# Folding mapping drone for the rental fleet

**Who and why**
A survey equipment rental firm sends mapping drones to mines, tunnels and building sites. Customers are new to the machine every week, so it gets hard landings and careless packing. The product is a folding quadcopter that carries a spinning lidar scanner, also where there is no satellite signal.

**Volume and cost**
- 150 sets a year
- Build cost under €14,000 without the scanner; one-off tooling under €40,000

**Scanner (already chosen)**
- 93 mm across, 75 mm high, 0.49 kg, four M3 threads on an 18 x 68 mm rectangle in its base
- Floor, walls and roof are mapped in one pass

**Flight**
- Take-off mass 6.9 kg
- 18 minutes of hover
- Full thrust at least 1.5 times the weight
- Fits a 1.35 m square with rotors turning

**Handling**
- Folds into a case of 600 x 600 x 450 mm inside, with legs and mapping unit on
- Batteries and mapping unit come off without tools; the unit is also rented alone
- Each battery at most 160 Wh, the airline limit for carried spares
- Payload at least 40 mm above a flat floor
- Survives a touchdown at 1 m/s
- The depot replaces an arm, leg or blade within an hour, with hand tools

**Environment**
- -10 to 45 °C
- Mapping unit to IP65; the aircraft flies in light rain

## Design

## What has to be lifted

I add up the masses first, in kg: chassis 1.33, booms 1.16, motors and drives 1.00, propellers 0.36, legs 0.12, batteries 2.00, payload mount 0.18, mapping unit 1.64, leads 0.13. That makes 7.9 kg, a kilogram over target. I size everything for 7.9 kg.

- Hover: 7.9 x 9.81 / 4 = 19.4 N per rotor.
- Full thrust: 33 N per rotor. With the motor 304 mm from the hinge, that is 10 N·m at the hinge.

## Fitting the square, the case and the airline rule

| Choice | Taken | Alternative | Why it loses |
|---|---|---|---|
| Rotors | 533 mm across | 610 mm, about the largest in the 1.35 m square with the same gaps | saves hover power, but its longer booms fold to about 640 mm, over the case's 600 |
| Folding | sideways, upright pins | down, or up | the hinge is 256 mm above the floor: a motor folded down ends below it, one folded up stands 560 mm high |
| Booms | bent aluminium tube | moulded carbon | lighter, but needs a mould and hand lay-up; the cost aim decides |
| Energy | two packs of 157 Wh | one of 314 Wh | over 160 Wh |
| Scanner | turned on a second axis | fixed | leaves cones along its own axis unseen |

The motors stand 648 mm apart, which leaves at least 110 mm between the tilted discs. The aircraft is 1.19 m wide in flight.

## Rotors

Full thrust takes about 1.0 N·m at 3,500 rpm. The outrunner is rated for 1.0 N·m and peaks at 1.5, so sustained full thrust has no torque margin. The winding's heat at that load must be worked out before release. At 240 Kv it gives 0.040 N·m per A, hence 25 A in the phases. Each drive has a 40 A fuse.

Every pod is rolled 3 degrees about its boom, alternately. In hover this gives 19.4 x sin 3° = 1.0 N sideways at 0.459 m, or 0.47 N·m of yaw, which adds to about 0.6 N·m of motor reaction. A rivet through one of two hole pairs sets the roll, so all booms and pods are alike.

The blades swing on clamped sleeves between friction washers, and fold alongside each other.

## Booms that pass over each other

Each boom swings 130 degrees. Folded, it crosses its neighbour's latch tongue in plan, so an S-bend raises its tip by 48 mm. The motors then stand 206 and 172 mm from the centre lines. With the blades laid along the sides, the aircraft stays within 550 mm.

The tube is 29 x 1.5 mm. At the root's mouth, 33 N x 254 mm / 847 mm³ gives 10 MPa, so stiffness decides. 3EI/L³ is 156 N/mm; with about 0.5 kg at the tip, a rigid root would give 89 Hz. The hinge and chassis bring this down to an estimated 53 to 65 Hz. That is above hover (45 Hz), but not clear of full speed (58 Hz). The propellers are therefore balanced and the flight sensors damped. The resonance stays open: it must be measured on a built boom, and the hinge or chassis stiffened until it clears 58 Hz.

Play in the hinge would lower the frequency further. Two rubber buffers push the root off its stop with 100 N, until a stud bears in the latch's eye. The user must press the boom home before unlatching it.

The forks sit between two 1.5 mm plates. These carry the boom's moment as a couple: 33 N x 346 mm / 42.5 mm = 270 N in each plate. A printed shell between them takes the shear.

## The scan head

The scan axis points forward and 30 degrees down, and turns endlessly at 30 rpm; the lidar spins square to it. A 5 mm imbalance of the 0.71 kg head needs 0.71 x 9.81 x cos 30° x 0.005 = 0.03 N·m. The direct-drive motor gives 0.15 N·m, and 0.4 N·m briefly. The rest is for seal drag, still to be measured.

Two 6804 bearings stand 29 mm apart. The head's weight, 72 mm ahead of the front one, loads it with about 21 N. Power and data pass a slip ring in the hollow shaft.

The unit slides on a 40 mm dovetail under six silicone dampers. A thumb screw clamps it, a sprung pin is the second catch, and four flanged posts hold the mount if dampers tear.

The processor lies against the roof of an open well, with fins and two sealed fans outside the dry room. With 30 W, 0.0207 m² of sink and an assumed 40 W/m²K, the sink runs 36 K above the air.

## Materials and processes at 150 sets

| Pieces | Material | Process | What it asks |
|---|---|---|---|
| Chassis plates, lid | aluminium 6061 | laser | flat, drilled where fasteners clinch |
| Forks, boom roots, boom latches, hub plates | aluminium 7075 | milling | few set-ups, rounded inside corners |
| Booms | aluminium 6061 tube | bent soft, then aged | one 80 mm bend radius |
| Pods; motor bases and bells | aluminium 6061 | milling; turning and milling | bearing seats left bare |
| Shell, tray, battery cases, leg shoes | PA12 | nylon powder printing | no tooling, thin walls |
| Mapping housing | aluminium A356 | investment casting, milled faces | 1.8 mm walls, stock on rim and scan face |
| Scan shaft, leg plugs | aluminium 7075 | turning | round sections |
| Hinge pins | stainless 420 | turned, hardened, ground | plain shank |
| Legs | aluminium 7075 tube | sawing | straight |
| Blades; feet | PA6-GF30; EPDM | moulding | tools pay on 1,200 blades a year and spares |

Bought parts include the motors' active parts, bearings, cell blocks, lidar, flight computer, radio, slip ring, encoder, fans and connectors.

## Leads, assembly and repair

Two power leads, a data lead and a thin antenna or compass lead run through each hinge and boom. A rubber sleeve and an acetal bell mouth guard them. The bell mouth's flange is trapped by the boom's end, since frost eases its press fit.

Forks, shell and power board go on the belly plate first. The wired booms are pinned and plugged in while the chassis is open. Then come the legs, the deck with its avionics, the battery tray, nose and payload mount. The mapping unit, batteries and propellers go on last.

A leg pulls out once its latch is pressed. A boom is replaced complete with motor and drive, but its plugs are inside, so the batteries, nose screws, tray and deck must come off first.

## Check against the brief

- **Volume, 150 sets:** the processes chosen suit it; only blades and feet are moulded. Machine hours for 600 booms and pods a year are still to be worked out.
- **Cost and tooling:** not costed. Printed covers, bent booms and laser-cut plates serve them. Parts, moulds and the casting's tool must be priced before release.
- **Scanner:** met; the cradle's 93.2 mm seat takes its 93 mm body, and four holes on 18 x 68 mm meet its threads.
- **One-pass mapping:** to be tested; the airframe shadows part of the view above and behind. How much roof that hides in forward flight has to be plotted.
- **Take-off mass 6.9 kg:** missed, about 7.9 kg. Aluminium booms and legs are part of the price. Before release, a kilogram must come out of the chassis, booms and mapping unit, or the buyer must agree to 7.9 kg and 15 minutes. Carbon booms alone can't save a kilogram, so the rest has to be worked out, and it will raise the build cost.
- **Hover 18 minutes:** missed. 314 Wh / 1.0 kW = 18.8 minutes to empty packs, so 15 with a 20% reserve. At 6.9 kg the power falls to about 1.0 kW x (6.9 / 7.9)^1.5 = 0.82 kW, which gives 18 minutes with that reserve but no margin: the electronics' 0.06 kW doesn't fall with the mass. The 1.0 kW is still to be tested in flight; if it is higher, more mass must go.
- **Thrust 1.5 times weight:** to be tested; 132 N / 77.5 N = 1.7.
- **1.35 m square:** met, 1.19 m.
- **Case:** met, about 550 x 550 x 380 mm.
- **Tool-free batteries and unit:** met; spring tabs, thumb screw, pull knob and push-pull plug. Renting the unit alone is not met yet: it has no 21.6 V supply until a carrier for one flight pack is drawn, as a separate kit: a spare battery tray with one socket, on four 15 mm standoffs over an aluminium base plate. A 5 A fuse sits right behind the socket, and the lead ends in the same push-pull plug.
- **160 Wh:** met, 157 Wh.
- **40 mm over the floor:** met, 50 mm at the scan head's lowest turn.
- **Touchdown at 1 m/s:** to be tested. The legs are estimated to yield at 1.1 m/s if the feet skid, a thin margin that needs all four feet down at once. A tilted landing loads the first leg more, so a thicker leg tube has to be worked out.
- **Repair in an hour:** to be tested; the boom is the slow one, and a new blade must be matched to its partner and the propeller balanced.
- **-10 to 45 °C:** to be tested, above all the computer at 45 °C, whose sink then reaches 45 + 36 = 81 °C. If the processor can't bear that, the sink must grow.
- **IP65 unit:** to be tested; gaskets, an O-ring and a lip seal close it.
- **Light rain:** to be tested. The chassis sheds rain but is open below and at the hinges, so its power board must be varnished on both sides before it goes in, with the plugs masked.

The model doesn't have the saving in mass yet: it still shows the aircraft at 7.9 kg. It also lacks the carrier for the unit rented alone and the power board's varnish.

design.py (build123d, millimetres) builds the pieces and their assembly, and ends with product, the parts list, where each made piece names the folder of its shop programs. Its other words: bodies: what moves as one, the first standing still; joins: how the copies of a body hold; joints: a tree, each at 0 in the pose drawn; stops: copies that meet at the end of a range; springs: their two ends; cables: drawn only; order: each copy with the way it comes from, and how far; show: about six seconds of the product at work; limbs: a latch, tab or flap that bends as part of its piece; yearly: how many are made in a year; spec: the ratings, loads, sizes and flows of such a product; drives: what moves each axis; tools: tool points with their payload; balances: it walks, flies, swims or balances. Part 1 of 4:

FILE: design.py
"""Folding quadcopter with a lidar mapping unit under its belly. The nose points to -y."""
import math
from functools import cache

from build123d import *


AROUND = (225, 315, 45, 135)  # front right, front left, rear left, rear right
HAND = (1, -1, 1, -1)  # 1 turns anticlockwise, seen from above
SIDES = (-1, 1)
DIAGONALS = (45, 135, 225, 315)

# Chassis
BELLY_Z, DECK_Z, PLATE_T = 234, 278, 1.5
CHASSIS_HALF, SHELL_WALL, CABLE_PORT, CABLE_WAY = 88, 1.5, 20, 18  # a boom's XT60 plug passes the cable way
SHELL_SCREWS = [(sx * x, sy * y) for x, y in ((83.5, 30), (15, 83.5)) for sx in SIDES for sy in SIDES]  # through both plates
SHELL_PAD_D, WEB_SCREW_Z = 5, 14.5
STANDOFF_D, STANDOFF_L = 4.2, 8  # self-clinching M3
POWER_BOARD, BOARD_T = (116, 100), 1.6
POWER_HOLES = [(sx * 53, sy * 20) for sx in SIDES for sy in SIDES]
BATTERY_PLUG, BOOM_PLUG, BUS_PLUG, DATA_PLUG = (14, -22), (39, 35), (53, 9), (53, -30)
XT90_PITCH, XT60_PITCH = 10.9, 7.2
POWER_PLUGS = {"computer": (13, 44), "radio": (-18, 44), "button": (-6, 44), "camera": (-53, -41), "payload": (-53, 36.5)}
COMPUTER, RADIO, RECEIVER_BOX = (90, 50, 16), (60, 26, 9), (46, 24, 8)
RADIO_Y, GNSS_Y = 50, -48
COMPUTER_HOLES = [(sx * 12, sy * 20) for sx in SIDES for sy in SIDES]
MODULE_HOLES = [(sx * 12, y) for y in (RADIO_Y, GNSS_Y) for sx in SIDES]
PAYLOAD_OUTLET, OUTLET_D, CAMERA_INLET = (-53, 76), 14, (-71, -48)
LEAD_SLOT, GASKET_T = (24, 12), 1  # an XT90 plug passes the slot
BUTTON_X, PORT_X = -30, 25  # in the rear wall

# Nose
NOSE_HALF, NOSE_Y, NOSE_TOP, NOSE_WALL = 58, -118, 271, 2
NOSE_SCREWS, NOSE_SCREW_Z, NOSE_PEG = (-29, -21, 21), 281, (36, 242)
ANTENNA_Y, ANTENNA_FOOT_Z, ANTENNA_Z, ANTENNA_D, ANTENNA_L = -103, 260, 294, 25, 62
ANTENNA_FLOOR, COAX_Z = 4, 244
CAMERA_X, CAMERA_Y, CAMERA_Z, CAMERA_HALF = 41, -127, 285, 17
CAMERA_SCREWS = [(14, 248), (40, 248)]

# Batteries
PACK_X, PACK_Y, PACK_Z = 45, -72, 290
PACK_W, PACK_L, PACK_H, PACK_WALL, PACK_SEAM, PACK_LIP = 88, 180, 44, 1.3, 6, 2.5
PACK_SCREWS = [(sx * 35, y) for sx in SIDES for y in (7, PACK_L - 7)]
CELL_D, CELL_L, CELL_PITCH, CELL_X, CELL_Y = 21.7, 70.3, 22.5, -30, 19  # 21700 cells at their largest, in two rows of three
CELL_END, CELL_PAD = CELL_Y + 2 * CELL_L + 2, (50, 100, 1.5)
KEYPAD, KEYPAD_Z = (44, 12, 0.5), 17  # on the rear of each pack
PLUG_Z, PLUG_HALF_W, SOCKET_HALF, SOCKET_EAR, SOCKET_FLANGE = 5.5, 14, 17, 21, 25
TRAY_T, RAIL_HALF, HOOD_Y, HOOD_TOP, HOOD_SEAM_X, TAB_ROOT = 1.8, 17, -85, 301, 57, 70
RAIL_FLARE, RAIL_MOUTH = 2, 8  # lead-in of rails and runners
TRAY_SCREWS = [(sx * PACK_X, y) for sx in SIDES for y in (-55, 55)]
LEAD_Y, POLE_X, LEAD_D = -77, 5, 4.5
TAB_HALF, TAB_T, TAB_SWING, LUG_END, LUG_H = 10, 2.4, 5.5, 176, 3

# Boom hinge: x along the boom from the pin, z from the boom's axis
HINGE_R, BOOM_Z, PIN_Y, PIN_D, FOLD = 155, 256, 21, 5, 130
FORK_BACK, FORK_HALF, FORK_NECK, EAR_GAP, PLATE_EDGE = -47, 22, 14, 16.8, -24
STOP_X, STOP_T, FORK_WINDOW = -9, 8, -37.5
WALL_X = STOP_X - STOP_T / 2
FORK_SCREWS, FORK_PORT = [(-42, s * 9) for s in SIDES], (-31, 0)
ROOT_HALF_W, ROOT_HALF_H, ROOT_BLOCK, ROOT_END, SLEEVE_D, FLARE = 17, 16.5, 25, 50, 32, 8
KNUCKLE_R, KNUCKLE_HALF, BUSH_D, ROOT_BORE = 6, 13, 7, 28
LINER_X, LINER_THROAT, LINER_WALL = STOP_X + 0.3, 8, 1.5
DISC_SPRING, PIN_PLAY = (6.2, 12.5, 0.8), 0.03  # bore, outside and fitted height
BUSH_COLLAR = EAR_GAP - KNUCKLE_HALF - DISC_SPRING[2]
STUD_X, STUD_D, STUD_LEAN, PIN_PRESS = 39, 4, 8, 0.03  # the stud leans like a hook, so its pull shuts the latch
STUD_HEAD_D, STUD_ENDS, STUD_GRIP, STUD_RIVET_D, EYE_D, EYE_SHIFT = 6, (-1.7, 36), (2.1, 35.2), 5.4, 6.5, -0.1
# Two buffers push the boom back with 100 N until its stud bears in the eye: it has no play, and must be pressed home to unlatch.
BUFFERS, BUFFER_D, BUFFER_L, BUFFER_SEAT = [(-12.8, s * 12.5) for s in SIDES], 5, 6, 5.1
LATCH_AT, LATCH_PIN_D, LATCH_PIN_L, LATCH_LIFT = (4, -22), 3, 40, 14.5
LATCH_STOP = (-4, -27.35)  # holds the latch 2.5 degrees past shut while the boom is folded
SPRING_D, SPRING_SEAT = 4.5, 5
LATCH_SPRING_L, LATCH_WIRE = 12, 0.6

BOOM_D, BOOM_WALL, BOOM_START, GLUE_GAP = 29, 1.5, 15, 0.1
LINER_L, SEAT_FLOOR = BOOM_START - LINER_X, BOOM_START - LINER_WALL  # the liner's flange lies between the boom and the floor of its seat
BEND_R, BEND_ANGLE, ROOT_STRAIGHT, MID_STRAIGHT = 80, 32, 43, 44
MOTOR_R, MOTOR_ROLL, TUBE_END = 458.5, 3, -44
BOOM_RISE = 2 * BEND_R * (1 - math.cos(math.radians(BEND_ANGLE))) + MID_STRAIGHT * math.sin(math.radians(BEND_ANGLE))
BEND_RUN = 2 * BEND_R * math.sin(math.radians(BEND_ANGLE)) + MID_STRAIGHT * math.cos(math.radians(BEND_ANGLE))
TIP_STRAIGHT = MOTOR_R + TUBE_END - HINGE_R - BOOM_START - ROOT_STRAIGHT - BEND_RUN

# Motor pod: origin on the motor's axis, level with the boom's tip
POD_R, POD_WALL, POD_BOTTOM, POD_TOP, POD_CEILING = 35, 1.5, -6, 16.5, 12
POD_NECK, CLAMP_END, CLAMP_XS, CLAMP_Y, LUG_HALF, SLIT = -40, -92, (-80, -57), 19.5, 6.5, 2
POD_SEAT = BOOM_D + 0.15
ROLL_RIVET_X, RIVET_D = {1: -84, -1: -62}, 3.2  # by the rotor's hand: only one pair of holes lines up, and sets the roll; the other drains
SAW_D, SAW_END, POD_PORT, POD_PORT_Z = 40, (-54, 33.5), 12, 3
POD_SCREW_R, MOTOR_SCREW_R, PAD_D, PAD_T = 28.5, 15, 40, 1
DRIVE_BOARD_D, PHASE_Y, PHASE_PITCH, INLET_X = 65, 27, 6, -26
POD_WIRES = [(2.4, -3, 0), (2.4, 3, 0), (1.6, 1.5, -3.5), (1.2, -1.5, -3.5)]  # diameter and place in the grommet
DRIVE_PLUGS = {"bus": (-21, 11.5), "lamp": (26, -6)}
STUB_END, LENS_R, LENS_AT = -82, 21, (28, 0, 4)
LAMP_X, LAMP_Z, LAMP_BOARD, LAMP_HOLE_Y = 21, -1, (14, 30), 11.5
LAMP_PADS_X = -4.4
COMPASS = (2.5, 9, 22)  # in the tips of the front stubs, far from the battery leads

# Motor: z from the top of the pod
BELL_R, BELL_BOTTOM, BELL_TOP, BELL_CEILING, BELL_HUB_R, BELL_HUB_TOP = 41.5, 6.6, 29.2, 27.7, 14, 36.5
BASE_H, TUBE_R, TUBE_TOP, SHAFT_D, SPIGOT_D = 6, 10, 27, 6, 10
MOTOR_BEARING, MOTOR_BEARING_Z, BEARING_PRESS = (6, 15, 5, 8.9), (5, 22), 0.015  # 696
JOURNAL_PLAY = 0.02  # the shaft slides through both bearings, so no force passes their balls and the wave washer can preload them
STATOR_R, STATOR_Z, STATOR_H, SLOTS, MAGNETS, RING_R = 36.5, 10, 10, 24, 28, 40.3
VENTS, VENT_Z, VENT_H, VENT_CUTTER, VENT_PATH_R, VENT_SWEEP = 12, 24.6, 3, 16, 46.5, 5

# Propeller, 533 across. Blades are paired by their moment, and each propeller is balanced to 0.5 g cm by sanding a blade's underside.
PROP_R, PIVOT_R, HUB_SCREW_R, HUB_T, STRAP_T, STRAP_BOSS = 266.5, 28.5, 10, 3.5, 2.5, 2
EYE_R, EYE_T, WASHER_T, WAVE_GAP, BLADE_SLEEVE_D = 9, 6, 0.5, 0.6, 6
EDGE_LAND, CAMBER = 0.85, 0.06
PROP_ANGLE = (-31, 35, -26, 137)
BLADE_FOLD = (-104, 150)  # trailing edge first, leading edge first
BLADE_ROWS = [
    (5, 14, 7, -0.3, 0, 5.2), (10, 18, 8.5, 0, 2, 5.4), (16, 25, 9.5, 0.9, 11, 5.2), (25, 37, 11.5, 2, 17.5, 4.7),
    (36, 47, 14, 2.8, 18, 4.3), (60, 53, 17, 3.2, 17.5, 3.9), (100, 51, 17, 3.2, 15, 3.3), (150, 43, 14.5, 2.9, 12, 2.7),
    (200, 33, 11, 2.5, 10, 2), (226, 24, 7, 2.2, 9.5, 1.6), (PROP_R - PIVOT_R, 11, 0.5, 1.6, 9, 1.2)]

LEG_D, LEG_WALL, LEG_LEAN, LEG_TOP, LEG_SIDE = 8, 1.5, 23.5, (5, 0, -25), 3
SHOE_X, SHOE_SCREW_Y = -12, 10.5
PLUG_D, PLUG_PLAY, PLUG_ENDS, LEG_SEAT, NOTCH_Z, NOTCH_R, NOTCH_ROOF = 12, 0.05, (-6, 21.5), 10, 12.5, 4, (2.3, 4)
KEY_D, KEY_L, KEY_Z, KEY_TIP, KEY_PRESS = 2, 6, 18.5, 7.4, 0.015  # the leg goes in one way round only
LEG_SPRING_L, LEG_WIRE, LEG_SPRING_X = 10, 0.7, 8.2
ROCKER_AT, ROCKER_SWING, ROCKER_SPRING_Z, SHOE_WALL_X = (15, 5), 16.4, -2, 10.7
FOOT_D, FOOT_SOLE, FOOT_H = 23, 5, 17
LEG_DROP = (BELLY_Z + LEG_TOP[2]) / math.cos(math.radians(LEG_LEAN))
LEG_L = LEG_DROP + LEG_SEAT - FOOT_SOLE

# Payload mount
MOUNT_Y, UNIT_Z, ISOLATOR_T, DAMPER_H = -36, 200, 2, 15
DAMPERS = [(sx * 27, y) for sx in SIDES for y in (-25, -10, 25)]  # gathered round the unit's centre of mass
HANGERS = [(sx * 48, sy * 17) for sx in SIDES for sy in SIDES]
POST_D, POST_HOLE, POST_FLANGE, POST_Z, POST_ROOF = 5, 9, 12, 7, 9.5  # the flanges catch the receiver after 1.5 mm
RECEIVER_HALF, RECEIVER_BOTTOM, RECEIVER_TOP, RECEIVER_END = (61, 32), 1.7, 10.5, 12.5
DOVETAIL_W, DOVETAIL_H, DOVETAIL_ENDS, DOVETAIL_FLANK, DOVETAIL_PLAY = 40, 7, (-31, 26), 60, 0.1
DOVETAIL_SCREWS, DOVETAIL_RAMP, DOVETAIL_NOSE = [(sx * 11, y) for sx in SIDES for y in (-25, 19)], (5.2, 10), 2
LOCK_Z, LOCK_D, LOCK_PULL, LOCK_NOTCH, LOCK_WIRE = 5.4, 3, 5.5, 3.2, 0.5
LOCK_TIP, LOCK_CLIP, LOCK_SPRING_L, LOCK_END, LOCK_PEG_Y = -45.5, -33.5, 15, 8, 24  # from the receiver's side
GRIP_D, GRIP_PITCH, GRIP_HEAD, GRIP_THREAD, GRIP_WINDOW = 4, 0.7, (6.5, 13), 12, (26, 46)  # the thumb screw that clamps the dovetail

# Mapping unit: z from the top of its lid
LID_T, LID_PAD_D, CASE_WALL, RIM_W, FACE_T, FACE_HALF, FACET = 1.2, 4.2, 1.8, 3, 5, 34, 0.23
RIM_Z = -LID_T - GASKET_T
CASE_FRONT, CASE_BACK, BROW_Z, CAP_BACK = -81, 100, -15, (124, 106)
CASE_ROWS = [(0, 69), (BROW_Z, 69), (-54, 63), (-72, 37)]  # height, half width
BELLY_LINE, KEEL = ((-58, -54), (106, -46.5)), ((66, -58), (36, 12))
SEAM_BACK, LABEL_Y, LABEL_Z, SIDE_SCREW_Y, SIDE_SCREW_Z, KEEL_T = 2, (-52, -24), (-11.5, -4.5), -58, (-11.5, -25), 1
LID_SCREWS = [(sx * x, y) for sx in SIDES for x, y in ((64.5, SIDE_SCREW_Y), (64.5, 10), (64.5, 95.5), (27, -76.5), (27, 95.5))]
WELL_HALF, WELL_ENDS, WELL_ROOF, GRILLE_Z = 42, (21, 97), -27.5, -44.5
GRILLE_SCREWS = [(sx * 38.7, y) for sx in SIDES for y in (54, 93)]
SINK, SINK_Y, SINK_BASE, FINS, FIN_T = (70, 36, 16.5), 22.5, 2, 18, 1
FAN, FANS = (35, 35, 10), [(s * 17.7, 79) for s in SIDES]
BOSS_Z, BRAIN, BRAIN_Y, BRAIN_Z = -27, (96, 66), 55, -18.3
MODULE, MODULE_Y, MODULE_PAD_T, HEADER_H = (68, 40), 43, 1, 4.5  # the processor module hangs under its board, on the roof of the well
MODULE_PAD_FREE = 1.5  # the module squeezes its soft pad to MODULE_PAD_T, which takes up the casting's tolerance
HEADERS = {"supply": (0, 32), "lidar": (20, 32), "button": (-16, 76), "usb": (16, 76), "antenna": (0, 76)}  # upright, plugged from above
BRAIN_SCREWS = [(sx * 42, BRAIN_Y + sy * 27) for sx in SIDES for sy in SIDES]
SUPPLY_BOARD, SUPPLY_Y, SUPPLY_HOLES = (116, 30), 3, [(-53, 0), (53, 0)]
SUPPLY_SCREWS = [(x, SUPPLY_Y + y) for x, y in SUPPLY_HOLES]
SUPPLY_PLUGS = {"inlet": (39, 10.5), "computer": (0, 10.5), "fan 1": (-44, 10.5), "fan 2": (21, 10.5), "motor": (-38, -10), "sensor": (-26, -10.5), "encoder": (-13.5, -10.5), "lidar": (-1, -10.5)}
IMU_Y, IMU_Z, IMU_HOLES = -8, -66, (-14, 14)
SOCKET_AT, SOCKET_Z, SOCKET_WALL, CAP_LEAD, VENT_AT = (53, 54), -50.5, 4.5, (0, -14), (14, -14)
CAP_WIRES = [(1.6, -1.6, -0.8), (2, 1.6, -0.8), (1.1, 0, 1.7)]  # diameter and place in the grommet
CAP_SCREWS, CAP_PORTS = [(s * 27, -24) for s in SIDES], [(s * 46, -13) for s in SIDES]
FAN_LEADS = [(s * 38.7, 70) for s in SIDES]  # up through the roof of the well
FAN_HOLES = [(s * 14.5, s * 14.5) for s in SIDES]
FAN_SCREWS = [(x + u, y + v) for x, y in FANS for u, v in FAN_HOLES]

# Scan drive: z outward from the housing's face
SCAN_DROP, SCAN_Z, SCAN_ROLL, LIDAR_REACH = 30, -43, 4, 77
SCAN_Y = CASE_FRONT + (BROW_Z - SCAN_Z) * math.tan(math.radians(SCAN_DROP))
CARRIER_R, CARRIER_BACK, FLANGE_R, FLANGE_T, FLANGE_SCREW_R, NOSE_END = 25, -22, 32, 3, 28.5, 14
SCAN_BEARING, SCAN_BEARING_Z = (20, 32, 7, 23.8), (2, -27)  # 6804
SCAN_STATOR_R, SCAN_MOTOR_Z, CAP_SCREW_R, END_CAP_T = 21, (-15, -5), 23, 3
SCAN_SHAFT_ENDS, SCAN_BORE, ROTOR_SEAT_D, CROSS_SCREW_Z = (-35, 22.5), 14, 23.5, 18.5
BRACKET_END, BRACKET_FLOOR, RING_SCREW_R, MOTOR_LEAD = -42, -37, 9.3, (-18.7, 0)

# Lidar and cradle: z along the lidar, y toward the housing
LIDAR_R, LIDAR_SEAT, LIDAR_H, WINDOW_Z, CAP_R = 46.5, -28, 75, (-12, 40), 44.5
CUP_BOTTOM, CUP_FLOOR, CUP_TOP, ARM_HALF, ARM_Y = -35, -30, -11, 15, (53, 62)
LIDAR_SCREWS = [(sx * 9, sy * 34) for sy in (1, -1) for sx in SIDES]

ADD, CUT, KEEP = Mode.ADD, Mode.SUBTRACT, Mode.INTERSECT
PLANES = {"z": Plane.XY, "x": Plane.YZ, "y": Plane.XZ}


def polar(r, angle):
    return r * math.cos(math.radians(angle)), r * math.sin(math.radians(angle))


def turned_by(points, angle):
    c, s = polar(1, angle)
    return [(p[0] * c - p[1] * s, p[0] * s + p[1] * c, *p[2:]) for p in points]


def both_sides(points):
    """A right half outline and its mirror image."""
    return points + [(-p[0], *p[1:]) for p in points[::-1]]


def outline(points):
    """Sketch of a polygon; a third number rounds that corner."""
    with BuildSketch() as sketch:
        with BuildLine():
            Polyline([p[:2] for p in points], close=True)
        make_face()
        for p in points:
            if len(p) > 2 and p[2]:
                fillet(sketch.vertices().sort_by_distance((p[0], p[1], 0))[0], p[2])
    return sketch.sketch


def oblong(u, v, radius=0):
    return [(u[0], v[0], radius), (u[1], v[0], radius), (u[1], v[1], radius), (u[0], v[1], radius)]


def sector(inner, outer, angle, spoke, radius):
    """Sketch of the window between two spokes that stand `angle` apart, centred on +x."""
    apex = spoke / 2 / math.sin(math.radians(angle / 2))
    with BuildSketch() as sketch:
        Circle(outer)
        Circle(inner, mode=CUT)
        Polygon((apex, 0), *[(apex + x, y) for x, y in (polar(2 * outer, -angle / 2), polar(2 * outer, angle / 2))], align=None, mode=KEEP)
        fillet(sketch.vertices(), radius)
    return sketch.sketch


def slab(sketch, start, end, along="z", mode=ADD):
    """Extrudes a sketch along an axis. It is drawn in x, y for "z"; in y, z for "x"; in x, z for "y"."""
    way = Vector(*(float(along == a) for a in "xyz"))
    face = Pos(way * min(start, end)) * (PLANES[along] * (outline(sketch) if isinstance(sketch, list) else sketch))
    add(extrude(face, abs(end - start), dir=way, mode=Mode.PRIVATE), mode=mode)


def block(x, y, z, mode=ADD, radius=0):
    slab(oblong(sorted(x), sorted(y), radius), *z, mode=mode)


def rod(d, start, end, at=((0, 0),), along="z", mode=ADD):
    """Round bosses, or with CUT holes, along an axis."""
    middle = (start + end) / 2
    with Locations([{"z": (u, v, middle), "x": (middle, u, v), "y": (u, middle, v)}[along] for u, v in at]):
        Cylinder(d / 2, abs(end - start), rotation={"z": (0, 0, 0), "x": (0, 90, 0), "y": (90, 0, 0)}[along], mode=mode)


def hole(d, start, end, at=((0, 0),), along="z"):
    rod(d, start, end, at, along, CUT)


def spun(points, mode=ADD):
    """Revolves a section of radius, height points about z."""
    add(revolve(Plane.XZ * outline(points), Axis.Z, mode=Mode.PRIVATE), mode=mode)


def lead_in(d, z, way, size=0.3):
    """Chamfers the mouth of a bore on the z axis that opens toward `way`."""
    spun([(0, z), (d / 2 + size, z), (d / 2, z - way * size), (0, z - way * size)], CUT)


def about(half):
    return -half, half


def aim(point, way):
    """The place of a screw or pin whose head looks along `way`."""
    return Plane(point, z_dir=way).location


UP, DOWN, FRONT, REAR, LEFT, RIGHT = (0, 0, 1), (0, 0, -1), (0, -1, 0), (0, 1, 0), (1, 0, 0), (-1, 0, 0)
POD_SCREWS = [polar(POD_SCREW_R, a) for a in DIAGONALS]
MOTOR_SCREWS = [polar(MOTOR_SCREW_R, a) for a in DIAGONALS]
HUB_SCREWS = [polar(HUB_SCREW_R, a) for a in DIAGONALS]
FLANGE_SCREWS = [polar(FLANGE_SCREW_R, a) for a in DIAGONALS]
END_CAP_SCREWS = [polar(CAP_SCREW_R, a) for a in DIAGONALS]
RING_SCREWS = [polar(RING_SCREW_R, a) for a in (30, 150, 270)]
PIVOTS = [(s * PIVOT_R, 0) for s in (1, -1)]
PLATE_SCREWS = [p for a in AROUND for p in turned_by([(HINGE_R + x, y) for x, y in FORK_SCREWS], a)]
SHOE_SCREWS = [(WALL_X, LEG_SIDE + s * SHOE_SCREW_Y) for s in SIDES]
STUD_AXIS = Pos(STUD_X, -ROOT_HALF_W - 1.5, 0) * Rot(0, 0, STUD_LEAN)
LEG_AXIS = Pos(LEG_TOP) * Rot(0, -LEG_LEAN, 0)
EYE_AXIS = STUD_AXIS * Pos(EYE_SHIFT, 0, 0)
ROLL_HOLES = {hand: Pos(MOTOR_R - HINGE_R + x, 0, BOOM_RISE) * Rot(hand * MOTOR_ROLL, 0, 0) for hand, x in ROLL_RIVET_X.items()}
FLANK_LEAN = math.atan((CASE_ROWS[1][1] - CASE_ROWS[2][1]) / (CASE_ROWS[1][0] - CASE_ROWS[2][0]))
SIDE_SCREWS = [aim((s * (CASE_ROWS[1][1] + min(0, z - BROW_Z) * math.tan(FLANK_LEAN)), SIDE_SCREW_Y, z), (s, 0, -math.tan(FLANK_LEAN) * (z < BROW_Z))) for s in SIDES for z in SIDE_SCREW_Z]
SCAN_FACE = Pos(0, SCAN_Y, SCAN_Z) * Rot(90 + SCAN_DROP, 0, 0)


# ---------------------------------------------------------------- chassis
def plate_outline():
    tip, waist = HINGE_R + PLATE_EDGE, CHASSIS_HALF * math.sqrt(2) - FORK_NECK
    return [p for a in DIAGONALS for p in turned_by([(waist, -FORK_NECK, 6), (tip, -FORK_NECK, 1), (tip, FORK_NECK, 1), (waist, FORK_NECK, 6)], a)]


def make_belly_plate():
    with BuildPart() as plate:
        slab(plate_outline(), 0, PLATE_T)
        hole(4.5, 0, PLATE_T, PLATE_SCREWS)
        hole(3.4, 0, PLATE_T, SHELL_SCREWS)
        hole(STANDOFF_D, 0, PLATE_T, POWER_HOLES + [(x, MOUNT_Y + y) for x, y in HANGERS])
        hole(OUTLET_D, 0, PLATE_T, [PAYLOAD_OUTLET])
        hole(8, 0, PLATE_T, [CAMERA_INLET])
    return plate.part


def make_deck_plate():
    with BuildPart() as plate:
        slab(plate_outline(), 0, PLATE_T)
        hole(4.5, 0, PLATE_T, PLATE_SCREWS)
        hole(3.4, 0, PLATE_T, COMPUTER_HOLES + MODULE_HOLES + SHELL_SCREWS)
        hole(STANDOFF_D, 0, PLATE_T, TRAY_SCREWS)
        for s in SIDES:
            with Locations((s * PACK_X, LEAD_Y)):
                block(about(LEAD_SLOT[0] / 2), about(LEAD_SLOT[1] / 2), (0, PLATE_T), CUT, 2.5)
    return plate.part


def shell_outline(inset):
    corner = HINGE_R + FORK_BACK - inset
    half = (CHASSIS_HALF - inset) * math.sqrt(2) - corner
    return [p for a in DIAGONALS for p in turned_by([(corner, -half, 3), (corner, half, 3)], a)]


def make_chassis_shell():
    """Shear web, screwed to both plates and to each fork; z from the belly plate's top. The chassis sheds rain, but is not sealed below or at the hinges."""
    floor = BELLY_Z + PLATE_T
    high, middle = DECK_Z - PLATE_T - GASKET_T - floor, BOOM_Z - floor
    with BuildPart() as shell:
        slab(shell_outline(0), 0, high)
        slab(shell_outline(SHELL_WALL), 0, high - 1.2, mode=CUT)
        slab(shell_outline(3.3), 0, high, mode=CUT)
        for x, y in SHELL_SCREWS:
            with Locations(Pos(x, y) * Rot(0, 0, 90 * round(math.atan2(y, x) / (math.pi / 2)))):
                slab([(-3.5, -3.5, 3.4), (3.5, -3.5), (3.5, 3.5), (-3.5, 3.5, 3.4)], 0, high)
        rod(SHELL_PAD_D, high, high + GASKET_T, SHELL_SCREWS)  # the deck bears on these, which sets the gasket's squeeze
        for s in SIDES:
            for y in (-45, -15, 15, 45):
                block((s * CHASSIS_HALF, s * (CHASSIS_HALF + 1.5)), (y - 1, y + 1), (2, high - 2))
        hole(2.3, 0, high + GASKET_T, SHELL_SCREWS)
        with PolarLocations(HINGE_R + FORK_BACK, 4, start_angle=45):
            hole(CABLE_PORT, -4, 1, [(0, middle)], "x")
            hole(3.4, -4, 1, [(0, middle + s * WEB_SCREW_Z) for s in SIDES], "x")
        hole(6, -CHASSIS_HALF, -CHASSIS_HALF + 3, [(0, COAX_Z - floor)], "y")
        hole(4.6, -CHASSIS_HALF, -CHASSIS_HALF + 3, [(s * NOSE_PEG[0], NOSE_PEG[1] - floor) for s in SIDES], "y")
        hole(12.2, CHASSIS_HALF - 3, CHASSIS_HALF, [(BUTTON_X, middle), (PORT_X, middle)], "y")
    return shell.part


def make_deck_gasket():
    """Drawn at its free thickness."""
    with BuildPart() as gasket:
        slab(shell_outline(0.2), 0, GASKET_T + 0.5)
        slab(shell_outline(3.3), 0, 2, mode=CUT)
        rod(8.2, 0, GASKET_T + 0.5, SHELL_SCREWS)
        hole(SHELL_PAD_D + 0.2, 0, 2, SHELL_SCREWS)
    return gasket.part


def nose_outline(inset):
    return both_sides([(NOSE_HALF - inset, -CHASSIS_HALF), (NOSE_HALF - inset, NOSE_Y + 12 + inset / 2, 2), (NOSE_HALF - 10 - inset / 2, NOSE_Y + inset, 2)])


def make_nose_cover():
    """z from the belly."""
    top, foot, wall = NOSE_TOP - BELLY_Z, ANTENNA_FOOT_Z - BELLY_Z, NOSE_WALL
    with BuildPart() as nose:
        slab(nose_outline(0), 1, top)
        chamfer(nose.edges().group_by(Axis.Z)[-1].filter_by_position(Axis.Y, NOSE_Y - 1, -CHASSIS_HALF - 1), 1)
        slab(nose_outline(wall), 1 + wall, top - wall, mode=CUT)
        block(about(NOSE_HALF - 3), (-CHASSIS_HALF - 3, -CHASSIS_HALF), (top - wall, NOSE_SCREW_Z + 3 - BELLY_Z))
        slab(both_sides([(12, NOSE_Y + 1), (12, ANTENNA_Y + 12, 11)]), foot - ANTENNA_FLOOR, top - 1)
        slab(both_sides([(10, NOSE_Y - 1), (10, ANTENNA_Y + 10, 9.5)]), foot, top + 1, mode=CUT)
        pegs = [(s * NOSE_PEG[0], NOSE_PEG[1] - BELLY_Z) for s in SIDES]
        for x, z in pegs:
            block((x - 2, x + 2), (-CHASSIS_HALF - 6, -CHASSIS_HALF), (2, z + 2))
        rod(3.8, -CHASSIS_HALF - 1, -CHASSIS_HALF + 2.5, pegs, "y")
        hole(8.4, foot - ANTENNA_FLOOR, foot, [(0, ANTENNA_Y)])
        hole(19, 0, 4, [(0, ANTENNA_Y)])  # spanner hole under the antenna's nut
        hole(2.5, -CHASSIS_HALF - 4, -CHASSIS_HALF, [(x, NOSE_SCREW_Z - BELLY_Z) for x in NOSE_SCREWS], "y")
        hole(2.5, NOSE_Y, NOSE_Y + wall, [(x, z - BELLY_Z) for x, z in CAMERA_SCREWS], "y")
    return nose.part


def make_antenna_base():
    top = ANTENNA_Z - ANTENNA_FOOT_Z
    with BuildPart() as base:
        spun([(2, -9), (3.4, -9), (4, -8.4), (4, -1.5), (3.3, -1.5), (3.3, 0), (8, 0), (8, top - 11), (11, top - 2), (14.5, top - 2), (14.5, top),
              (4, top), (4, top - 7), (3.6, top - 7), (3.6, top - 11), (2, top - 12)])
    return base.part


def make_camera_housing():
    """Box for the pilot's camera on a bracket that hangs over the nose; origin at the lens's height, midway across the front face."""
    front, back, low = 0, 26, BELLY_Z - CAMERA_Z
    nose_y, nose_z = NOSE_Y - CAMERA_Y, NOSE_TOP - CAMERA_Z
    with BuildPart() as housing:
        slab([(front, -22, 1), (nose_y, -22), (nose_y, nose_z), (back, nose_z), (back, 18, 2), (front, 18, 2)], -CAMERA_HALF, CAMERA_HALF, "x")
        block(about(CAMERA_HALF), (2, nose_y), (low, -22), radius=1.5)
        block((-49, -CAMERA_HALF + 2), (nose_y - 4.5, nose_y), (low + 2, -27))
        block((-36, -18), (nose_y - 6, nose_y - 4), (-44, -28))
        block(about(CAMERA_HALF - 2), (2, back), (nose_z + 2, 16), CUT)
        hole(15.4, front, 2, [(4, 0)], "y")
        hole(2.3, -CAMERA_HALF, CAMERA_HALF, [(13, 0)], "x")
        hole(1.8, nose_y - 5, nose_y, [(x - CAMERA_X, z - CAMERA_Z) for x, z in CAMERA_SCREWS], "y")
        block((-12, -7), (4, nose_y), (low + 3, nose_z + 3), CUT)  # cable channel
        slab([(-50, low + 3), (-7, low + 3), (-7, low + 16), (-12, low + 16), (-20, low + 7), (-50, low + 7)], nose_y - 3.4, nose_y, "y", CUT)
    return housing.part


def make_battery_tray():
    """z from the deck."""
    top, hood, back = PACK_Z - DECK_Z, HOOD_TOP - DECK_Z, PACK_Y + PACK_L
    plug, tab, mouth = top + PLUG_Z, top - 0.6, back - 6
    with BuildPart() as tray:
        block(about(PACK_X + RAIL_HALF + 5), (-CHASSIS_HALF, back - 4), (0, TRAY_T), radius=2)
        block(about(17), (-62, 62), (0, 2), CUT, 6)
        block(about(NOSE_HALF - 3), (-CHASSIS_HALF, PACK_Y), (0, 6))
        slab(both_sides([(65, 0), (65, 5), (94, 5), (94, 7), (81, hood, 2)]), HOOD_Y, PACK_Y, "y")
        chamfer(tray.edges().filter_by(Axis.X).group_by(Axis.Z)[-1].sort_by(Axis.Y)[0], 1.5)
        block(about(17), (HOOD_Y + 2, PACK_Y), (0, hood - 2), CUT)
        for s in SIDES:
            slab([(s * 73, 7), (s * 90, 7), (s * 80, hood - 2), (s * 73, hood - 2)], HOOD_Y + 2, PACK_Y, "y", CUT)
            block((s * HOOD_SEAM_X, s * (HOOD_SEAM_X + 0.8)), (HOOD_Y, HOOD_Y + 0.5), (6, hood), CUT)
        with Locations([(s * PACK_X, 0) for s in SIDES]):
            for s in SIDES:
                slab([(s * x, z) for x, z in ((RAIL_HALF, 1), (RAIL_HALF + 2.5, 1), (RAIL_HALF + 2.5, top), (RAIL_HALF - 2.5, top), (RAIL_HALF - 2.5, top - 2.7), (RAIL_HALF, top - 2.7))],
                     PACK_Y, mouth, "y")
                block((s * RAIL_HALF, s * (RAIL_HALF + 2.5 + RAIL_FLARE)), (mouth - RAIL_MOUTH, mouth), (1, top))
                slab([(s * x, y) for x, y in ((RAIL_HALF, mouth - RAIL_MOUTH), (RAIL_HALF + RAIL_FLARE, mouth), (RAIL_HALF - 3, mouth), (RAIL_HALF - 3, mouth - RAIL_MOUTH))], TRAY_T, top - 2.7, mode=CUT)
                slab([(s * x, y) for x, y in ((RAIL_HALF - 2.5, mouth - RAIL_MOUTH), (RAIL_HALF - 2.5 + RAIL_FLARE, mouth), (RAIL_HALF - 3, mouth))], TRAY_T, top, mode=CUT)
                slab([(mouth - RAIL_MOUTH, top - 2.7), (mouth, top - 1.2), (mouth, top - 2.7)], s * (RAIL_HALF - 3), s * (RAIL_HALF + RAIL_FLARE), "x", CUT)
                for y in (-50, -14, 22, 58):
                    block((s * (RAIL_HALF - 0.1), s * (RAIL_HALF + 3)), (y, y + 24), (2.6, top - 4), CUT)
            block(about(12), (-45, 45), (0, 2), CUT, 6)
            block(about(TAB_HALF + 2), (TAB_ROOT + 2, back), (0, 2), CUT)
            block(about(RAIL_HALF + 0.1), (TAB_ROOT - 10, TAB_ROOT), (1, 5.5))
            slab([(TAB_ROOT - 8, 1), (TAB_ROOT, 1), (TAB_ROOT, tab - TAB_T, 1.5), (back + 14, tab - TAB_T, 1), (back + 14, tab, 1), (TAB_ROOT - 4, tab, 2)], -TAB_HALF, TAB_HALF, "x")  # release tab
            block(about(5), (PACK_Y + LUG_END - 11, PACK_Y + LUG_END + 0.6), (tab - TAB_T, tab), CUT)  # the pack's lug pulls in line with the tab
            block(about(SOCKET_FLANGE + 0.2), (PACK_Y - 3.7, PACK_Y), (0, plug + 4.7), CUT)  # open below: the tray comes down over the wired sockets
            block(about(SOCKET_HALF + 0.2), (PACK_Y - 10.5, PACK_Y), (0, plug + 4.7), CUT)
            block(about(LEAD_SLOT[0] / 2 + 1.3), (LEAD_Y - LEAD_SLOT[1] / 2 - 1.3, LEAD_Y + LEAD_SLOT[1] / 2 + 1.3), (0, 1), CUT)
            hole(1.8, PACK_Y - 10, PACK_Y, [(s * SOCKET_EAR, plug) for s in SIDES], "y")
        hole(3.4, 0, TRAY_T, TRAY_SCREWS)
        hole(6.4, 0, 2.8, [(x, y) for x, y in SHELL_SCREWS if abs(x) < abs(y)])
        hole(1.8, -CHASSIS_HALF, -CHASSIS_HALF + 7.2, [(x, NOSE_SCREW_Z - DECK_Z) for x in NOSE_SCREWS], "y")
    return tray.part


# ---------------------------------------------------------------- battery: origin at the front of its underside
def pack_body(inset):
    half, high, slope = PACK_W / 2 - inset, PACK_H - inset, inset * 0.4
    with BuildPart() as body:
        block(about(half), (inset, PACK_L - inset), (inset, high), radius=3 - inset)
        slab(both_sides([(half + 1, 0), (half + 1, 26.5 - slope), (half - 10 + slope, high)]), 0, PACK_L, "y", KEEP)
        slab([(inset - 1, 0), (PACK_L - inset + 1, 0), (PACK_L - inset + 1, 27 - slope), (PACK_L - 14 - slope, high), (14 + slope, high), (inset - 1, 27 - slope)],
             -PACK_W, PACK_W, "x", KEEP)
    return body.part


def pack_lip():
    """Stands inside the cover's rim, so that rain runs off; the lap is sealed with silicone."""
    with BuildPart() as lip:
        for inset, z, mode in ((PACK_WALL - 0.2, (PACK_SEAM - 1.5, PACK_SEAM), ADD), (PACK_WALL + 0.15, (PACK_SEAM, PACK_SEAM + PACK_LIP), ADD), (PACK_WALL + 1.15, (0, PACK_H), CUT)):
            block(about(PACK_W / 2 - inset), (inset, PACK_L - inset), z, mode, max(3 - inset, 1))
        block(about(PLUG_HALF_W + 2.3), (0, 4), (0, PACK_H), CUT)
    return lip.part


def make_battery_base():
    with BuildPart() as base:
        add(pack_body(0))
        block(about(PACK_W), (0, PACK_L), (0, PACK_SEAM), KEEP)
        add(pack_body(PACK_WALL), mode=CUT)
        add(pack_lip())
        for s in SIDES:
            slab([(s * x, z) for x, z in ((12, 0.5), (14.2, 0.5), (14.2, -3), (RAIL_HALF - 0.3, -3), (RAIL_HALF - 0.3, -5.5), (12, -5.5))], 1, PACK_L - 8, "y")
            slab([(s * x, y) for x, y in ((RAIL_HALF - 0.3 - RAIL_FLARE, 1), (RAIL_HALF, 1), (RAIL_HALF, 1 + RAIL_MOUTH))], -6, -2, mode=CUT)
            slab([(1, -4.2), (1 + RAIL_MOUTH, -3), (1, -3)], s * 14.2, s * RAIL_HALF, "x", CUT)
        slab([(LUG_END - 10, 0.5), (LUG_END - 10, 0), (LUG_END - 3, -LUG_H), (LUG_END, -LUG_H), (LUG_END, 0.5)], -4.4, 4.4, "x")  # catch lug
        rod(7, 1, PACK_SEAM, PACK_SCREWS)
        for y in (CELL_Y - 3, CELL_END + 1.5):
            for s in SIDES:
                block((s * 16, s * 40), (y, y + 1.5), (1, PACK_SEAM))
        hole(2.5, 0, PACK_SEAM, PACK_SCREWS)
        hole(4.8, 0, 3.5, PACK_SCREWS)
        block(about(PLUG_HALF_W + 0.2), (0, PACK_WALL), (PLUG_Z - 2.7, PACK_SEAM), CUT)
    return base.part


def make_battery_cover():
    with BuildPart() as cover:
        add(pack_body(0))
        add(pack_body(PACK_WALL), mode=CUT)
        block(about(PACK_W), (0, PACK_L), (0, PACK_SEAM), CUT)
        for x, y in PACK_SCREWS:
            block((x, math.copysign(PACK_W / 2 - 1, x)), (y - 0.8, y + 0.8), (PACK_SEAM + PACK_LIP + 0.3, PACK_SEAM + 10))
        rod(6, PACK_SEAM, PACK_SEAM + 10, PACK_SCREWS)
        hole(1.8, PACK_SEAM, PACK_SEAM + 10, PACK_SCREWS)
        block(about(PLUG_HALF_W + 0.2), (0, PACK_WALL), (PACK_SEAM, PLUG_Z + 2.7), CUT)
        with Locations([(x, 0) for x in range(-36, 37, 4)]):
            block(about(0.8), (0, 0.5), (13, 27), CUT)
        with Locations([(0, 0, z) for z in range(13, 27, 4)]):
            block(about(36.8), (0, 0.5), (0, 1.6), CUT)
        hole(3, PACK_L - PACK_WALL, PACK_L, [(0, KEYPAD_Z)], "y")
    return cover.part


def make_cell_block():
    """Twelve welded cells with their protection board."""
    low, rise = PACK_WALL + CELL_D / 2, math.sqrt((CELL_D + 0.1) ** 2 - (CELL_PITCH / 2) ** 2)
    cells = [(CELL_X + (i + row / 2) * CELL_PITCH, low + row * rise) for row in (0, 1) for i in range(3)]
    with BuildPart() as pack:
        for y in (CELL_Y, CELL_Y + CELL_L + 2):
            rod(CELL_D, y, y + CELL_L, cells, "y")
        for y0, y1 in ((CELL_Y - 1, CELL_Y), (CELL_Y + CELL_L, CELL_Y + CELL_L + 2), (CELL_END, CELL_END + 1)):
            slab(both_sides([(38, 4), (38, 16), (28, 35)]), y0, y1, "y")
        block(about(26), (CELL_Y - 6, CELL_Y - 1), (PACK_SEAM + 1, 32))
        block(about(14), (CELL_Y - 6, CELL_Y - 1), (3, PACK_SEAM + 1))
    return pack.part


def make_battery_plug():
    with BuildPart() as plug:
        block(about(PLUG_HALF_W), (-7.5, 5), about(2.5))
        for y in (-1, PACK_WALL):
            block(about(PLUG_HALF_W + 2), (y, y + 1), about(3.5))
    return plug.part


def make_battery_socket():
    with BuildPart() as socket:
        block(about(SOCKET_FLANGE), (-3.7, -2.2), about(4.5))
        block(about(SOCKET_HALF), (-10.3, -2.2), about(4.5))
        block(about(PLUG_HALF_W + 0.05), (-8, 0), about(2.55), CUT)
        hole(2.5, -4, 0, [(s * SOCKET_EAR, 0) for s in SIDES], "y")
    return socket.part


# ---------------------------------------------------------------- boom hinge
def make_hinge_fork():
    side, back = ROOT_HALF_W, STOP_X - STOP_T
    with BuildPart() as fork:
        slab([(FORK_BACK, -FORK_NECK, 2), (-23, -FORK_NECK, 4.5), (-20, -side, 3), (-7.5, -side, 4.5), (-7.5, -30.6, 3), (0, -30.6, 4), (8.5, -25.5, 3.5), (8.5, -18, 3), (0, -10, 5),
              (0, 8, 5), (6.5, 15, 4), (6.5, PIN_Y + 6.5, 6.4), (-6.5, PIN_Y + 6.5, 6.4), (-6.5, side, 4.1), (-20, side, 3), (-23, FORK_NECK, 4.5), (FORK_BACK, FORK_NECK, 2)],
             -FORK_HALF, FORK_HALF)
        block((STOP_X, 10), about(32), about(EAR_GAP), CUT)
        slab(oblong((FORK_WINDOW, back), about(EAR_GAP), 4.5), -30, 30, "y", CUT)
        for s in SIDES:
            block((FORK_BACK, PLATE_EDGE), about(30), (s * (FORK_HALF - PLATE_T), s * FORK_HALF), CUT)
            hole(4, s * FORK_HALF, s * 12.5, FORK_SCREWS)
            hole(3.3, s * FORK_HALF, s * 9, FORK_SCREWS)
        hole(CABLE_PORT, FORK_BACK, STOP_X, along="x")
        hole(3, FORK_BACK, FORK_BACK + 6, [(0, s * WEB_SCREW_Z) for s in SIDES], "x")
        hole(2.5, FORK_BACK, FORK_BACK + 7.5, [(0, s * WEB_SCREW_Z) for s in SIDES], "x")
        hole(BUFFER_D + 0.5, STOP_X - BUFFER_SEAT, STOP_X, BUFFERS, "x")
        hole(PIN_D, -FORK_HALF, FORK_HALF, [(0, PIN_Y)])
        hole(LATCH_PIN_D - PIN_PRESS, -FORK_HALF, FORK_HALF, [LATCH_AT, LATCH_STOP])
        hole(12, -FORK_HALF, FORK_HALF, [FORK_PORT])  # under the plates
        hole(3, -FORK_HALF, -14, SHOE_SCREWS)
        hole(2.5, -FORK_HALF, -11, SHOE_SCREWS)
        hole(5, -side - 2, -side + SPRING_SEAT, [(WALL_X, 0)], "y")
        hole(4, 9, side, [(WALL_X, 0)], "y")
    return fork.part

def make_boom_root():
    w, h, k, r = ROOT_HALF_W, ROOT_HALF_H, KNUCKLE_R, SLEEVE_D / 2
    with BuildPart() as root:
        slab(oblong(about(w), about(h), 6), 9, ROOT_END, "x")
        with Locations(Rot(0, 90, 0)):
            spun([(r, ROOT_BLOCK, FLARE), (40, ROOT_BLOCK), (40, ROOT_END), (r, ROOT_END)], CUT)
        slab([(STOP_X, -w, 1), (9, -w), (9, w), (k, w, 2.6), (k, PIN_Y + k, k - 0.1), (-k, PIN_Y + k, k - 0.1), (-k, w, 2.6), (STOP_X, w)], -h, h)
        for s in SIDES:
            hole(2 * k + 2, s * KNUCKLE_HALF, s * h, [(0, PIN_Y)])
        hole(BUSH_D, -h, h, [(0, PIN_Y)])
        hole(ROOT_BORE, STOP_X, SEAT_FLOOR, along="x")
        hole(BOOM_D + 2 * GLUE_GAP, SEAT_FLOOR, ROOT_END, along="x")
        with Locations(STUD_AXIS):
            hole(STUD_D - PIN_PRESS, 0, 40, along="y")
        with Locations(Rot(0, 90, 0)):
            lead_in(BOOM_D + 2 * GLUE_GAP, ROOT_END, 1)
    return root.part


def make_hinge_bush():
    """Line-reamed once it is pressed in. Its spigot centres the disc spring, whose friction keeps a folded boom in."""
    bore, out, spigot = PIN_D / 2, (BUSH_D + PIN_PRESS) / 2, DISC_SPRING[0] / 2 - 0.05
    with BuildPart() as bush:
        spun([(bore, -9), (out - 0.3, -9), (out, -8.5), (out, 0), (4.5, 0), (4.5, BUSH_COLLAR), (spigot, BUSH_COLLAR), (spigot, BUSH_COLLAR + 0.5), (bore + 0.2, BUSH_COLLAR + 0.5), (bore, BUSH_COLLAR + 0.3)])
    return bush.part


def make_root_liner():
    """Bell mouth that the leads slide over as the boom folds; its flange keeps it in when frost eases the press fit."""
    bore, out, tail, flange = CABLE_PORT / 2, ROOT_BORE / 2 + 0.04, ROOT_BORE / 2 - LINER_WALL, LINER_L - LINER_WALL
    with BuildPart() as liner:
        spun([(bore, 0, 3.4), (out - 0.3, 0), (out, 1), (out, flange), (BOOM_D / 2, flange), (BOOM_D / 2, LINER_L), (tail, LINER_L, 0.5),
              (tail, LINER_THROAT + tail - bore, 1), (bore, LINER_THROAT, 1)])
    return liner.part


def make_latch_stud(as_set=True):
    """Pressed through root and boom, and riveted over."""
    (top, end), (neck, far), head, r = STUD_ENDS, STUD_GRIP, STUD_HEAD_D / 2, STUD_D / 2
    length = far + (end - far) * (STUD_RIVET_D / STUD_D) ** 2
    tail = [(r, far), (STUD_RIVET_D / 2, far), (STUD_RIVET_D / 2, end), (0, end)] if as_set else [(r, length - 0.3), (r - 0.3, length), (0, length)]
    with BuildPart() as stud:
        spun([(0, top), (head - 0.7, top), (head, top + 0.7), (head, neck), (r, neck), *tail])
    return stud.part


def make_hinge_pin():
    r, groove = (PIN_D - PIN_PLAY) / 2, -2 * FORK_HALF - 0.1
    with BuildPart() as pin:
        spun([(0, 2.5), (4.1, 2.5), (4.5, 2.1), (4.5, 0), (r, 0), (r, groove), (2, groove), (2, groove - 0.75), (r, groove - 0.75), (r, groove - 1.7), (r - 0.4, groove - 2.1), (0, groove - 2.1)])
    return pin.part


def make_boom_latch():
    """Its tongue drops over the boom's stud; a thumb on its tail lifts it. Origin at the hinge, like the fork."""
    x, y = LATCH_AT
    flank, tail, tip = -ROOT_HALF_W, -ROOT_HALF_W + SPRING_SEAT - LATCH_SPRING_L + 1.5, STUD_X + 8
    with BuildPart() as latch:
        slab([(-27, tail - 3, 1), (x + 3.5, tail - 3, 2), (x + 10, flank - 3, 4), (tip, flank - 3), (tip, flank - 2), (tip - 3, flank), (x + 8, flank), (x + 5, y + 3.5, 3), (x - 3.5, y + 3.5, 2),
              (x - 3.5, tail), (-27, tail, 1)], -EAR_GAP + 0.2, EAR_GAP - 0.2)
        slab([(-27, -7, 4), (x - 3.5, -7, 3.2), (x - 3.5, -EAR_GAP), (x + 3.5, -EAR_GAP), (x + 3.5, -8, 3.2), (tip, -8, 7.9), (tip, 8, 7.9), (x + 3.5, 8, 3.2), (x + 3.5, EAR_GAP),
              (x - 3.5, EAR_GAP), (x - 3.5, 7, 3.2), (-27, 7, 4)], -30, 0, "y", KEEP)
        hole(LATCH_PIN_D + 0.1, -EAR_GAP, EAR_GAP, [LATCH_AT])
        with Locations(EYE_AXIS):
            hole(EYE_D, -4, 4, along="y")
        hole(5, tail - 1.5, tail, [(WALL_X, 0)], "y")
    return latch.part


def make_boom_rest():
    """Paddle that the folded boom lies against."""
    side, back, face = ROOT_HALF_W, STOP_X - STOP_T - 1, ROOT_HALF_W - PIN_Y
    blade = [(x, PIN_Y + y, r) for x, y, r in turned_by([(14, face, 1), (27, face, 4), (31, face + 0.8, 4.5), (36, face + 0.8, 0.5), (36, face + 3.2, 0.5), (20, face + 4, 6)], FOLD)]
    tip = blade[-2][0]
    with BuildPart() as rest:
        slab([(STOP_X - 0.5, side), (STOP_X - 0.5, PIN_Y + 6, 6), *blade, (back, PIN_Y + 4, 4), (back, side)], -10, 10)
        slab([(0, -10), (tip, -10, 4.5), (tip, 10, 4.5), (0, 10)], side, 60, "y", KEEP)
        hole(4.3, side, PIN_Y, [(WALL_X, 0)], "y")
        slab(oblong((WALL_X - 3.8, 5), about(3.8), 3.7), PIN_Y, 60, "y", CUT)
    return rest.part


def make_spring(length, wire):
    with BuildPart() as spring:
        rod(SPRING_D, 0, length)
        hole(SPRING_D - 2 * wire, 0, length)
    return spring.part


def make_latch_spring():
    return make_spring(LATCH_SPRING_L, LATCH_WIRE)


def make_lock_spring():
    return make_spring(LOCK_SPRING_L, LOCK_WIRE)


def make_leg_spring():
    return make_spring(LEG_SPRING_L, LEG_WIRE)


@cache
def boom_path():
    with BuildLine(Plane.XZ) as path:
        first = Line((BOOM_START, 0), (BOOM_START + ROOT_STRAIGHT, 0))
        rise = JernArc(first @ 1, (1, 0), BEND_R, BEND_ANGLE)
        middle = PolarLine(rise @ 1, MID_STRAIGHT, BEND_ANGLE)
        level = JernArc(middle @ 1, middle % 1, BEND_R, -BEND_ANGLE)
        PolarLine(level @ 1, TIP_STRAIGHT, 0)
    return path.wire()


def make_boom():
    with BuildPart() as boom:
        with BuildSketch(Plane.YZ.offset(BOOM_START)):
            Circle(BOOM_D / 2)
            Circle(BOOM_D / 2 - BOOM_WALL, mode=CUT)
        sweep(path=boom_path())
        with Locations(STUD_AXIS):
            hole(STUD_D + 0.1, 0, 40, along="y")
        with Locations(list(ROLL_HOLES.values())):
            hole(RIVET_D + 0.1, -BOOM_D, 0)
    return boom.part


# ---------------------------------------------------------------- pod and motor
def make_motor_pod():
    w, inner = SLEEVE_D / 2, POD_R - POD_WALL
    with BuildPart() as pod:
        rod(2 * POD_R, POD_BOTTOM, POD_TOP)
        slab([(POD_NECK, -w), polar(POD_R, 220), polar(POD_R, 140), (POD_NECK, w)], POD_BOTTOM, POD_TOP)
        rod(2 * w, CLAMP_END, POD_NECK, along="x")
        slab([(0, -LUG_HALF), (-w, -LUG_HALF), (-w, LUG_HALF), (0, LUG_HALF)], CLAMP_END, POD_NECK, "x")
        block((CLAMP_END, POD_NECK), (0, w), about(LUG_HALF))
        for x in CLAMP_XS:
            slab([(x - 7, w), (x - 4, w, 2.6), (x - 4, CLAMP_Y + 3.5, 2), (x + 4, CLAMP_Y + 3.5, 2), (x + 4, w, 2.6), (x + 7, w), (x, w - 1)], -LUG_HALF, LUG_HALF)
        hole(POD_SEAT, CLAMP_END, TUBE_END, along="x")
        hole(POD_PORT, TUBE_END, -inner + 3, [(0, POD_PORT_Z)], "x")
        block((CLAMP_END, SAW_END[0]), (SAW_END[1] - SAW_D / 2, 30), about(SLIT / 2), CUT)
        hole(SAW_D, *about(SLIT / 2), [SAW_END])
        hole(3.4, 0, LUG_HALF, [(x, CLAMP_Y) for x in CLAMP_XS])
        hole(3, -LUG_HALF, 0, [(x, CLAMP_Y) for x in CLAMP_XS])
        hole(RIVET_D + 0.1, -w, 0, [(x, 0) for x in ROLL_RIVET_X.values()])
        hole(2 * inner, POD_BOTTOM, POD_CEILING)
        hole(2 * POD_SCREW_R - 7, POD_CEILING, POD_CEILING + PAD_T)
        with PolarLocations(0, 4):
            slab(sector(PAD_D / 2 + 2, inner - 0.3, 90, 7, 3.2), POD_CEILING, POD_TOP - 1.5, mode=CUT)
        block(about(PHASE_PITCH + 2.5), (PHASE_Y - 2.5, PHASE_Y + 2.5), (POD_CEILING, POD_TOP), CUT, 2.49)
        hole(2 * TUBE_R + 0.05, POD_TOP - 1.7, POD_TOP)
        hole(2.5, POD_CEILING, POD_TOP, POD_SCREWS)
        with Locations([aim((x, y, POD_CEILING + PAD_T), DOWN) for x, y in MOTOR_SCREWS]):
            CounterSinkHole(1.7, 3.36, 5, 90)
        with Locations(Rot(0, 90, 0)):
            lead_in(POD_SEAT, CLAMP_END, -1)
    return pod.part


def stub_section(z, inset):
    t = (POD_BOTTOM - z) / (POD_BOTTOM - STUB_END)
    x, half, c = (-15 + 2 * t + inset, 6.5 - 7 * t - inset), 12.5 - 3.5 * t - inset, 4 - 1.2 * t - inset / 2
    return Pos(0, 0, z) * outline([(x[0], -half + c, 1), (x[0] + c, -half, 1), (x[1] - c, -half, 1), (x[1], -half + c, 1), (x[1], half - c, 1), (x[1] - c, half, 1), (x[0] + c, half, 1), (x[0], half - c, 1)])


def make_pod_cover():
    """Floor of the pod, with the antenna stub and its brace."""
    floor, board = POD_BOTTOM + 1.5, POD_CEILING - BOARD_T
    with BuildPart() as cover:
        loft([stub_section(POD_BOTTOM, 0), stub_section(STUB_END + 2.5, 0), stub_section(STUB_END + 0.7, 1), stub_section(STUB_END, 2.5)], ruled=True)
        rod(2 * (POD_R - POD_WALL - 0.25), POD_BOTTOM, floor)
        slab([(-13, POD_BOTTOM), (-32, POD_BOTTOM), (-33, POD_BOTTOM - 0.3), (POD_NECK + 0.3, POD_BOTTOM - 0.3), (POD_NECK + 0.3, -18, 3), (-13, -41)], -4, 4, "y")
        slab([(-14.6, POD_BOTTOM - 2.5, 3), (POD_NECK + 2.6, POD_BOTTOM - 2.5, 3), (POD_NECK + 2.6, -17, 2), (-14, -37, 0.6)], -4, 4, "y", CUT)
        for s in SIDES:  # ribs from the stub to the posts
            slab([(x, s * y) for x, y in ((-19.4, 20.9), (-11, 13), (3, 13), (19.6, 21), (20.4, 19.3), (3.5, 11.2), (-11.8, 11.2), (-20.8, 19.5))], floor, 3)
        rod(7, floor, board, POD_SCREWS)
        rod(5, floor, LAMP_Z, [(LAMP_X, s * LAMP_HOLE_Y) for s in SIDES])
        loft([stub_section(floor, 1.4), stub_section(STUB_END + 2.5, 1.4)], ruled=True, mode=CUT)
        hole(2.9, POD_BOTTOM, board, POD_SCREWS)
        hole(5.2, POD_BOTTOM, POD_BOTTOM + 1.8, POD_SCREWS)
        hole(1.8, POD_BOTTOM, LAMP_Z, [(LAMP_X, s * LAMP_HOLE_Y) for s in SIDES])
        block((LAMP_X - 6, LAMP_X + 7), about(8), (POD_BOTTOM, floor), CUT, 3)
        hole(3, STUB_END, STUB_END + 3, [(-7, 0)])  # drain
    return cover.part


def make_lamp_lens():
    with BuildPart() as room:
        with Locations(LENS_AT):
            Sphere(LENS_R - 1.4)
        rod(2 * (POD_R - 3.6), -20, POD_BOTTOM, mode=KEEP)
    with BuildPart() as lens:
        with Locations(LENS_AT):
            Sphere(LENS_R)
        rod(2 * (POD_R - 2.2), -20, POD_BOTTOM, mode=KEEP)
        add(room.part, mode=CUT)
    return lens.part


def make_drive_board():
    with BuildPart() as board:
        rod(DRIVE_BOARD_D, 0, BOARD_T)
        hole(2.7, 0, BOARD_T, POD_SCREWS)
        hole(2.15, 0, BOARD_T, [(k * PHASE_PITCH, -PHASE_Y) for k in (-1, 0, 1)] + [(INLET_X, s * PHASE_PITCH / 2) for s in SIDES])
    return board.part


def flat_board(size, holes, d):
    with BuildPart() as board:
        block(about(size[0] / 2), about(size[1] / 2), (0, BOARD_T), radius=3)
        hole(d, 0, BOARD_T, holes)
    return board.part


def make_lamp_board():
    return flat_board(LAMP_BOARD, [(0, s * LAMP_HOLE_Y) for s in SIDES], 2.4)


def make_power_board():
    return flat_board(POWER_BOARD, POWER_HOLES, 3.2)


def make_supply_board():
    return flat_board(SUPPLY_BOARD, SUPPLY_HOLES, 3.2)


def make_motor_base():
    seat, (low, high) = (MOTOR_BEARING[1] - BEARING_PRESS) / 2, MOTOR_BEARING_Z
    with BuildPart() as base:
        spun([(seat + 0.3, -1.5), (TUBE_R - 0.3, -1.5), (TUBE_R, -1.2), (TUBE_R, 0), (BELL_R - 2.2, 0), (BELL_R - 0.3, 3.5), (BELL_R - 0.3, BASE_H), (TUBE_R + 1.5, BASE_H), (TUBE_R + 1.5, STATOR_Z),
              (TUBE_R, STATOR_Z), (TUBE_R, TUBE_TOP - 0.5), (TUBE_R - 0.5, TUBE_TOP), (seat + 0.3, TUBE_TOP), (seat, TUBE_TOP - 0.3), (seat, high), (seat - 1, high),
              (seat - 1, low + MOTOR_BEARING[2]), (seat, low + MOTOR_BEARING[2]), (seat, -1.2)])
        with PolarLocations(0, 4):
            slab(sector(MOTOR_SCREW_R + 3, BELL_R - 3.2, 90, 3, 3.2), 0, BASE_H, mode=CUT)
        hole(3, 0, BASE_H, MOTOR_SCREWS)
    return base.part
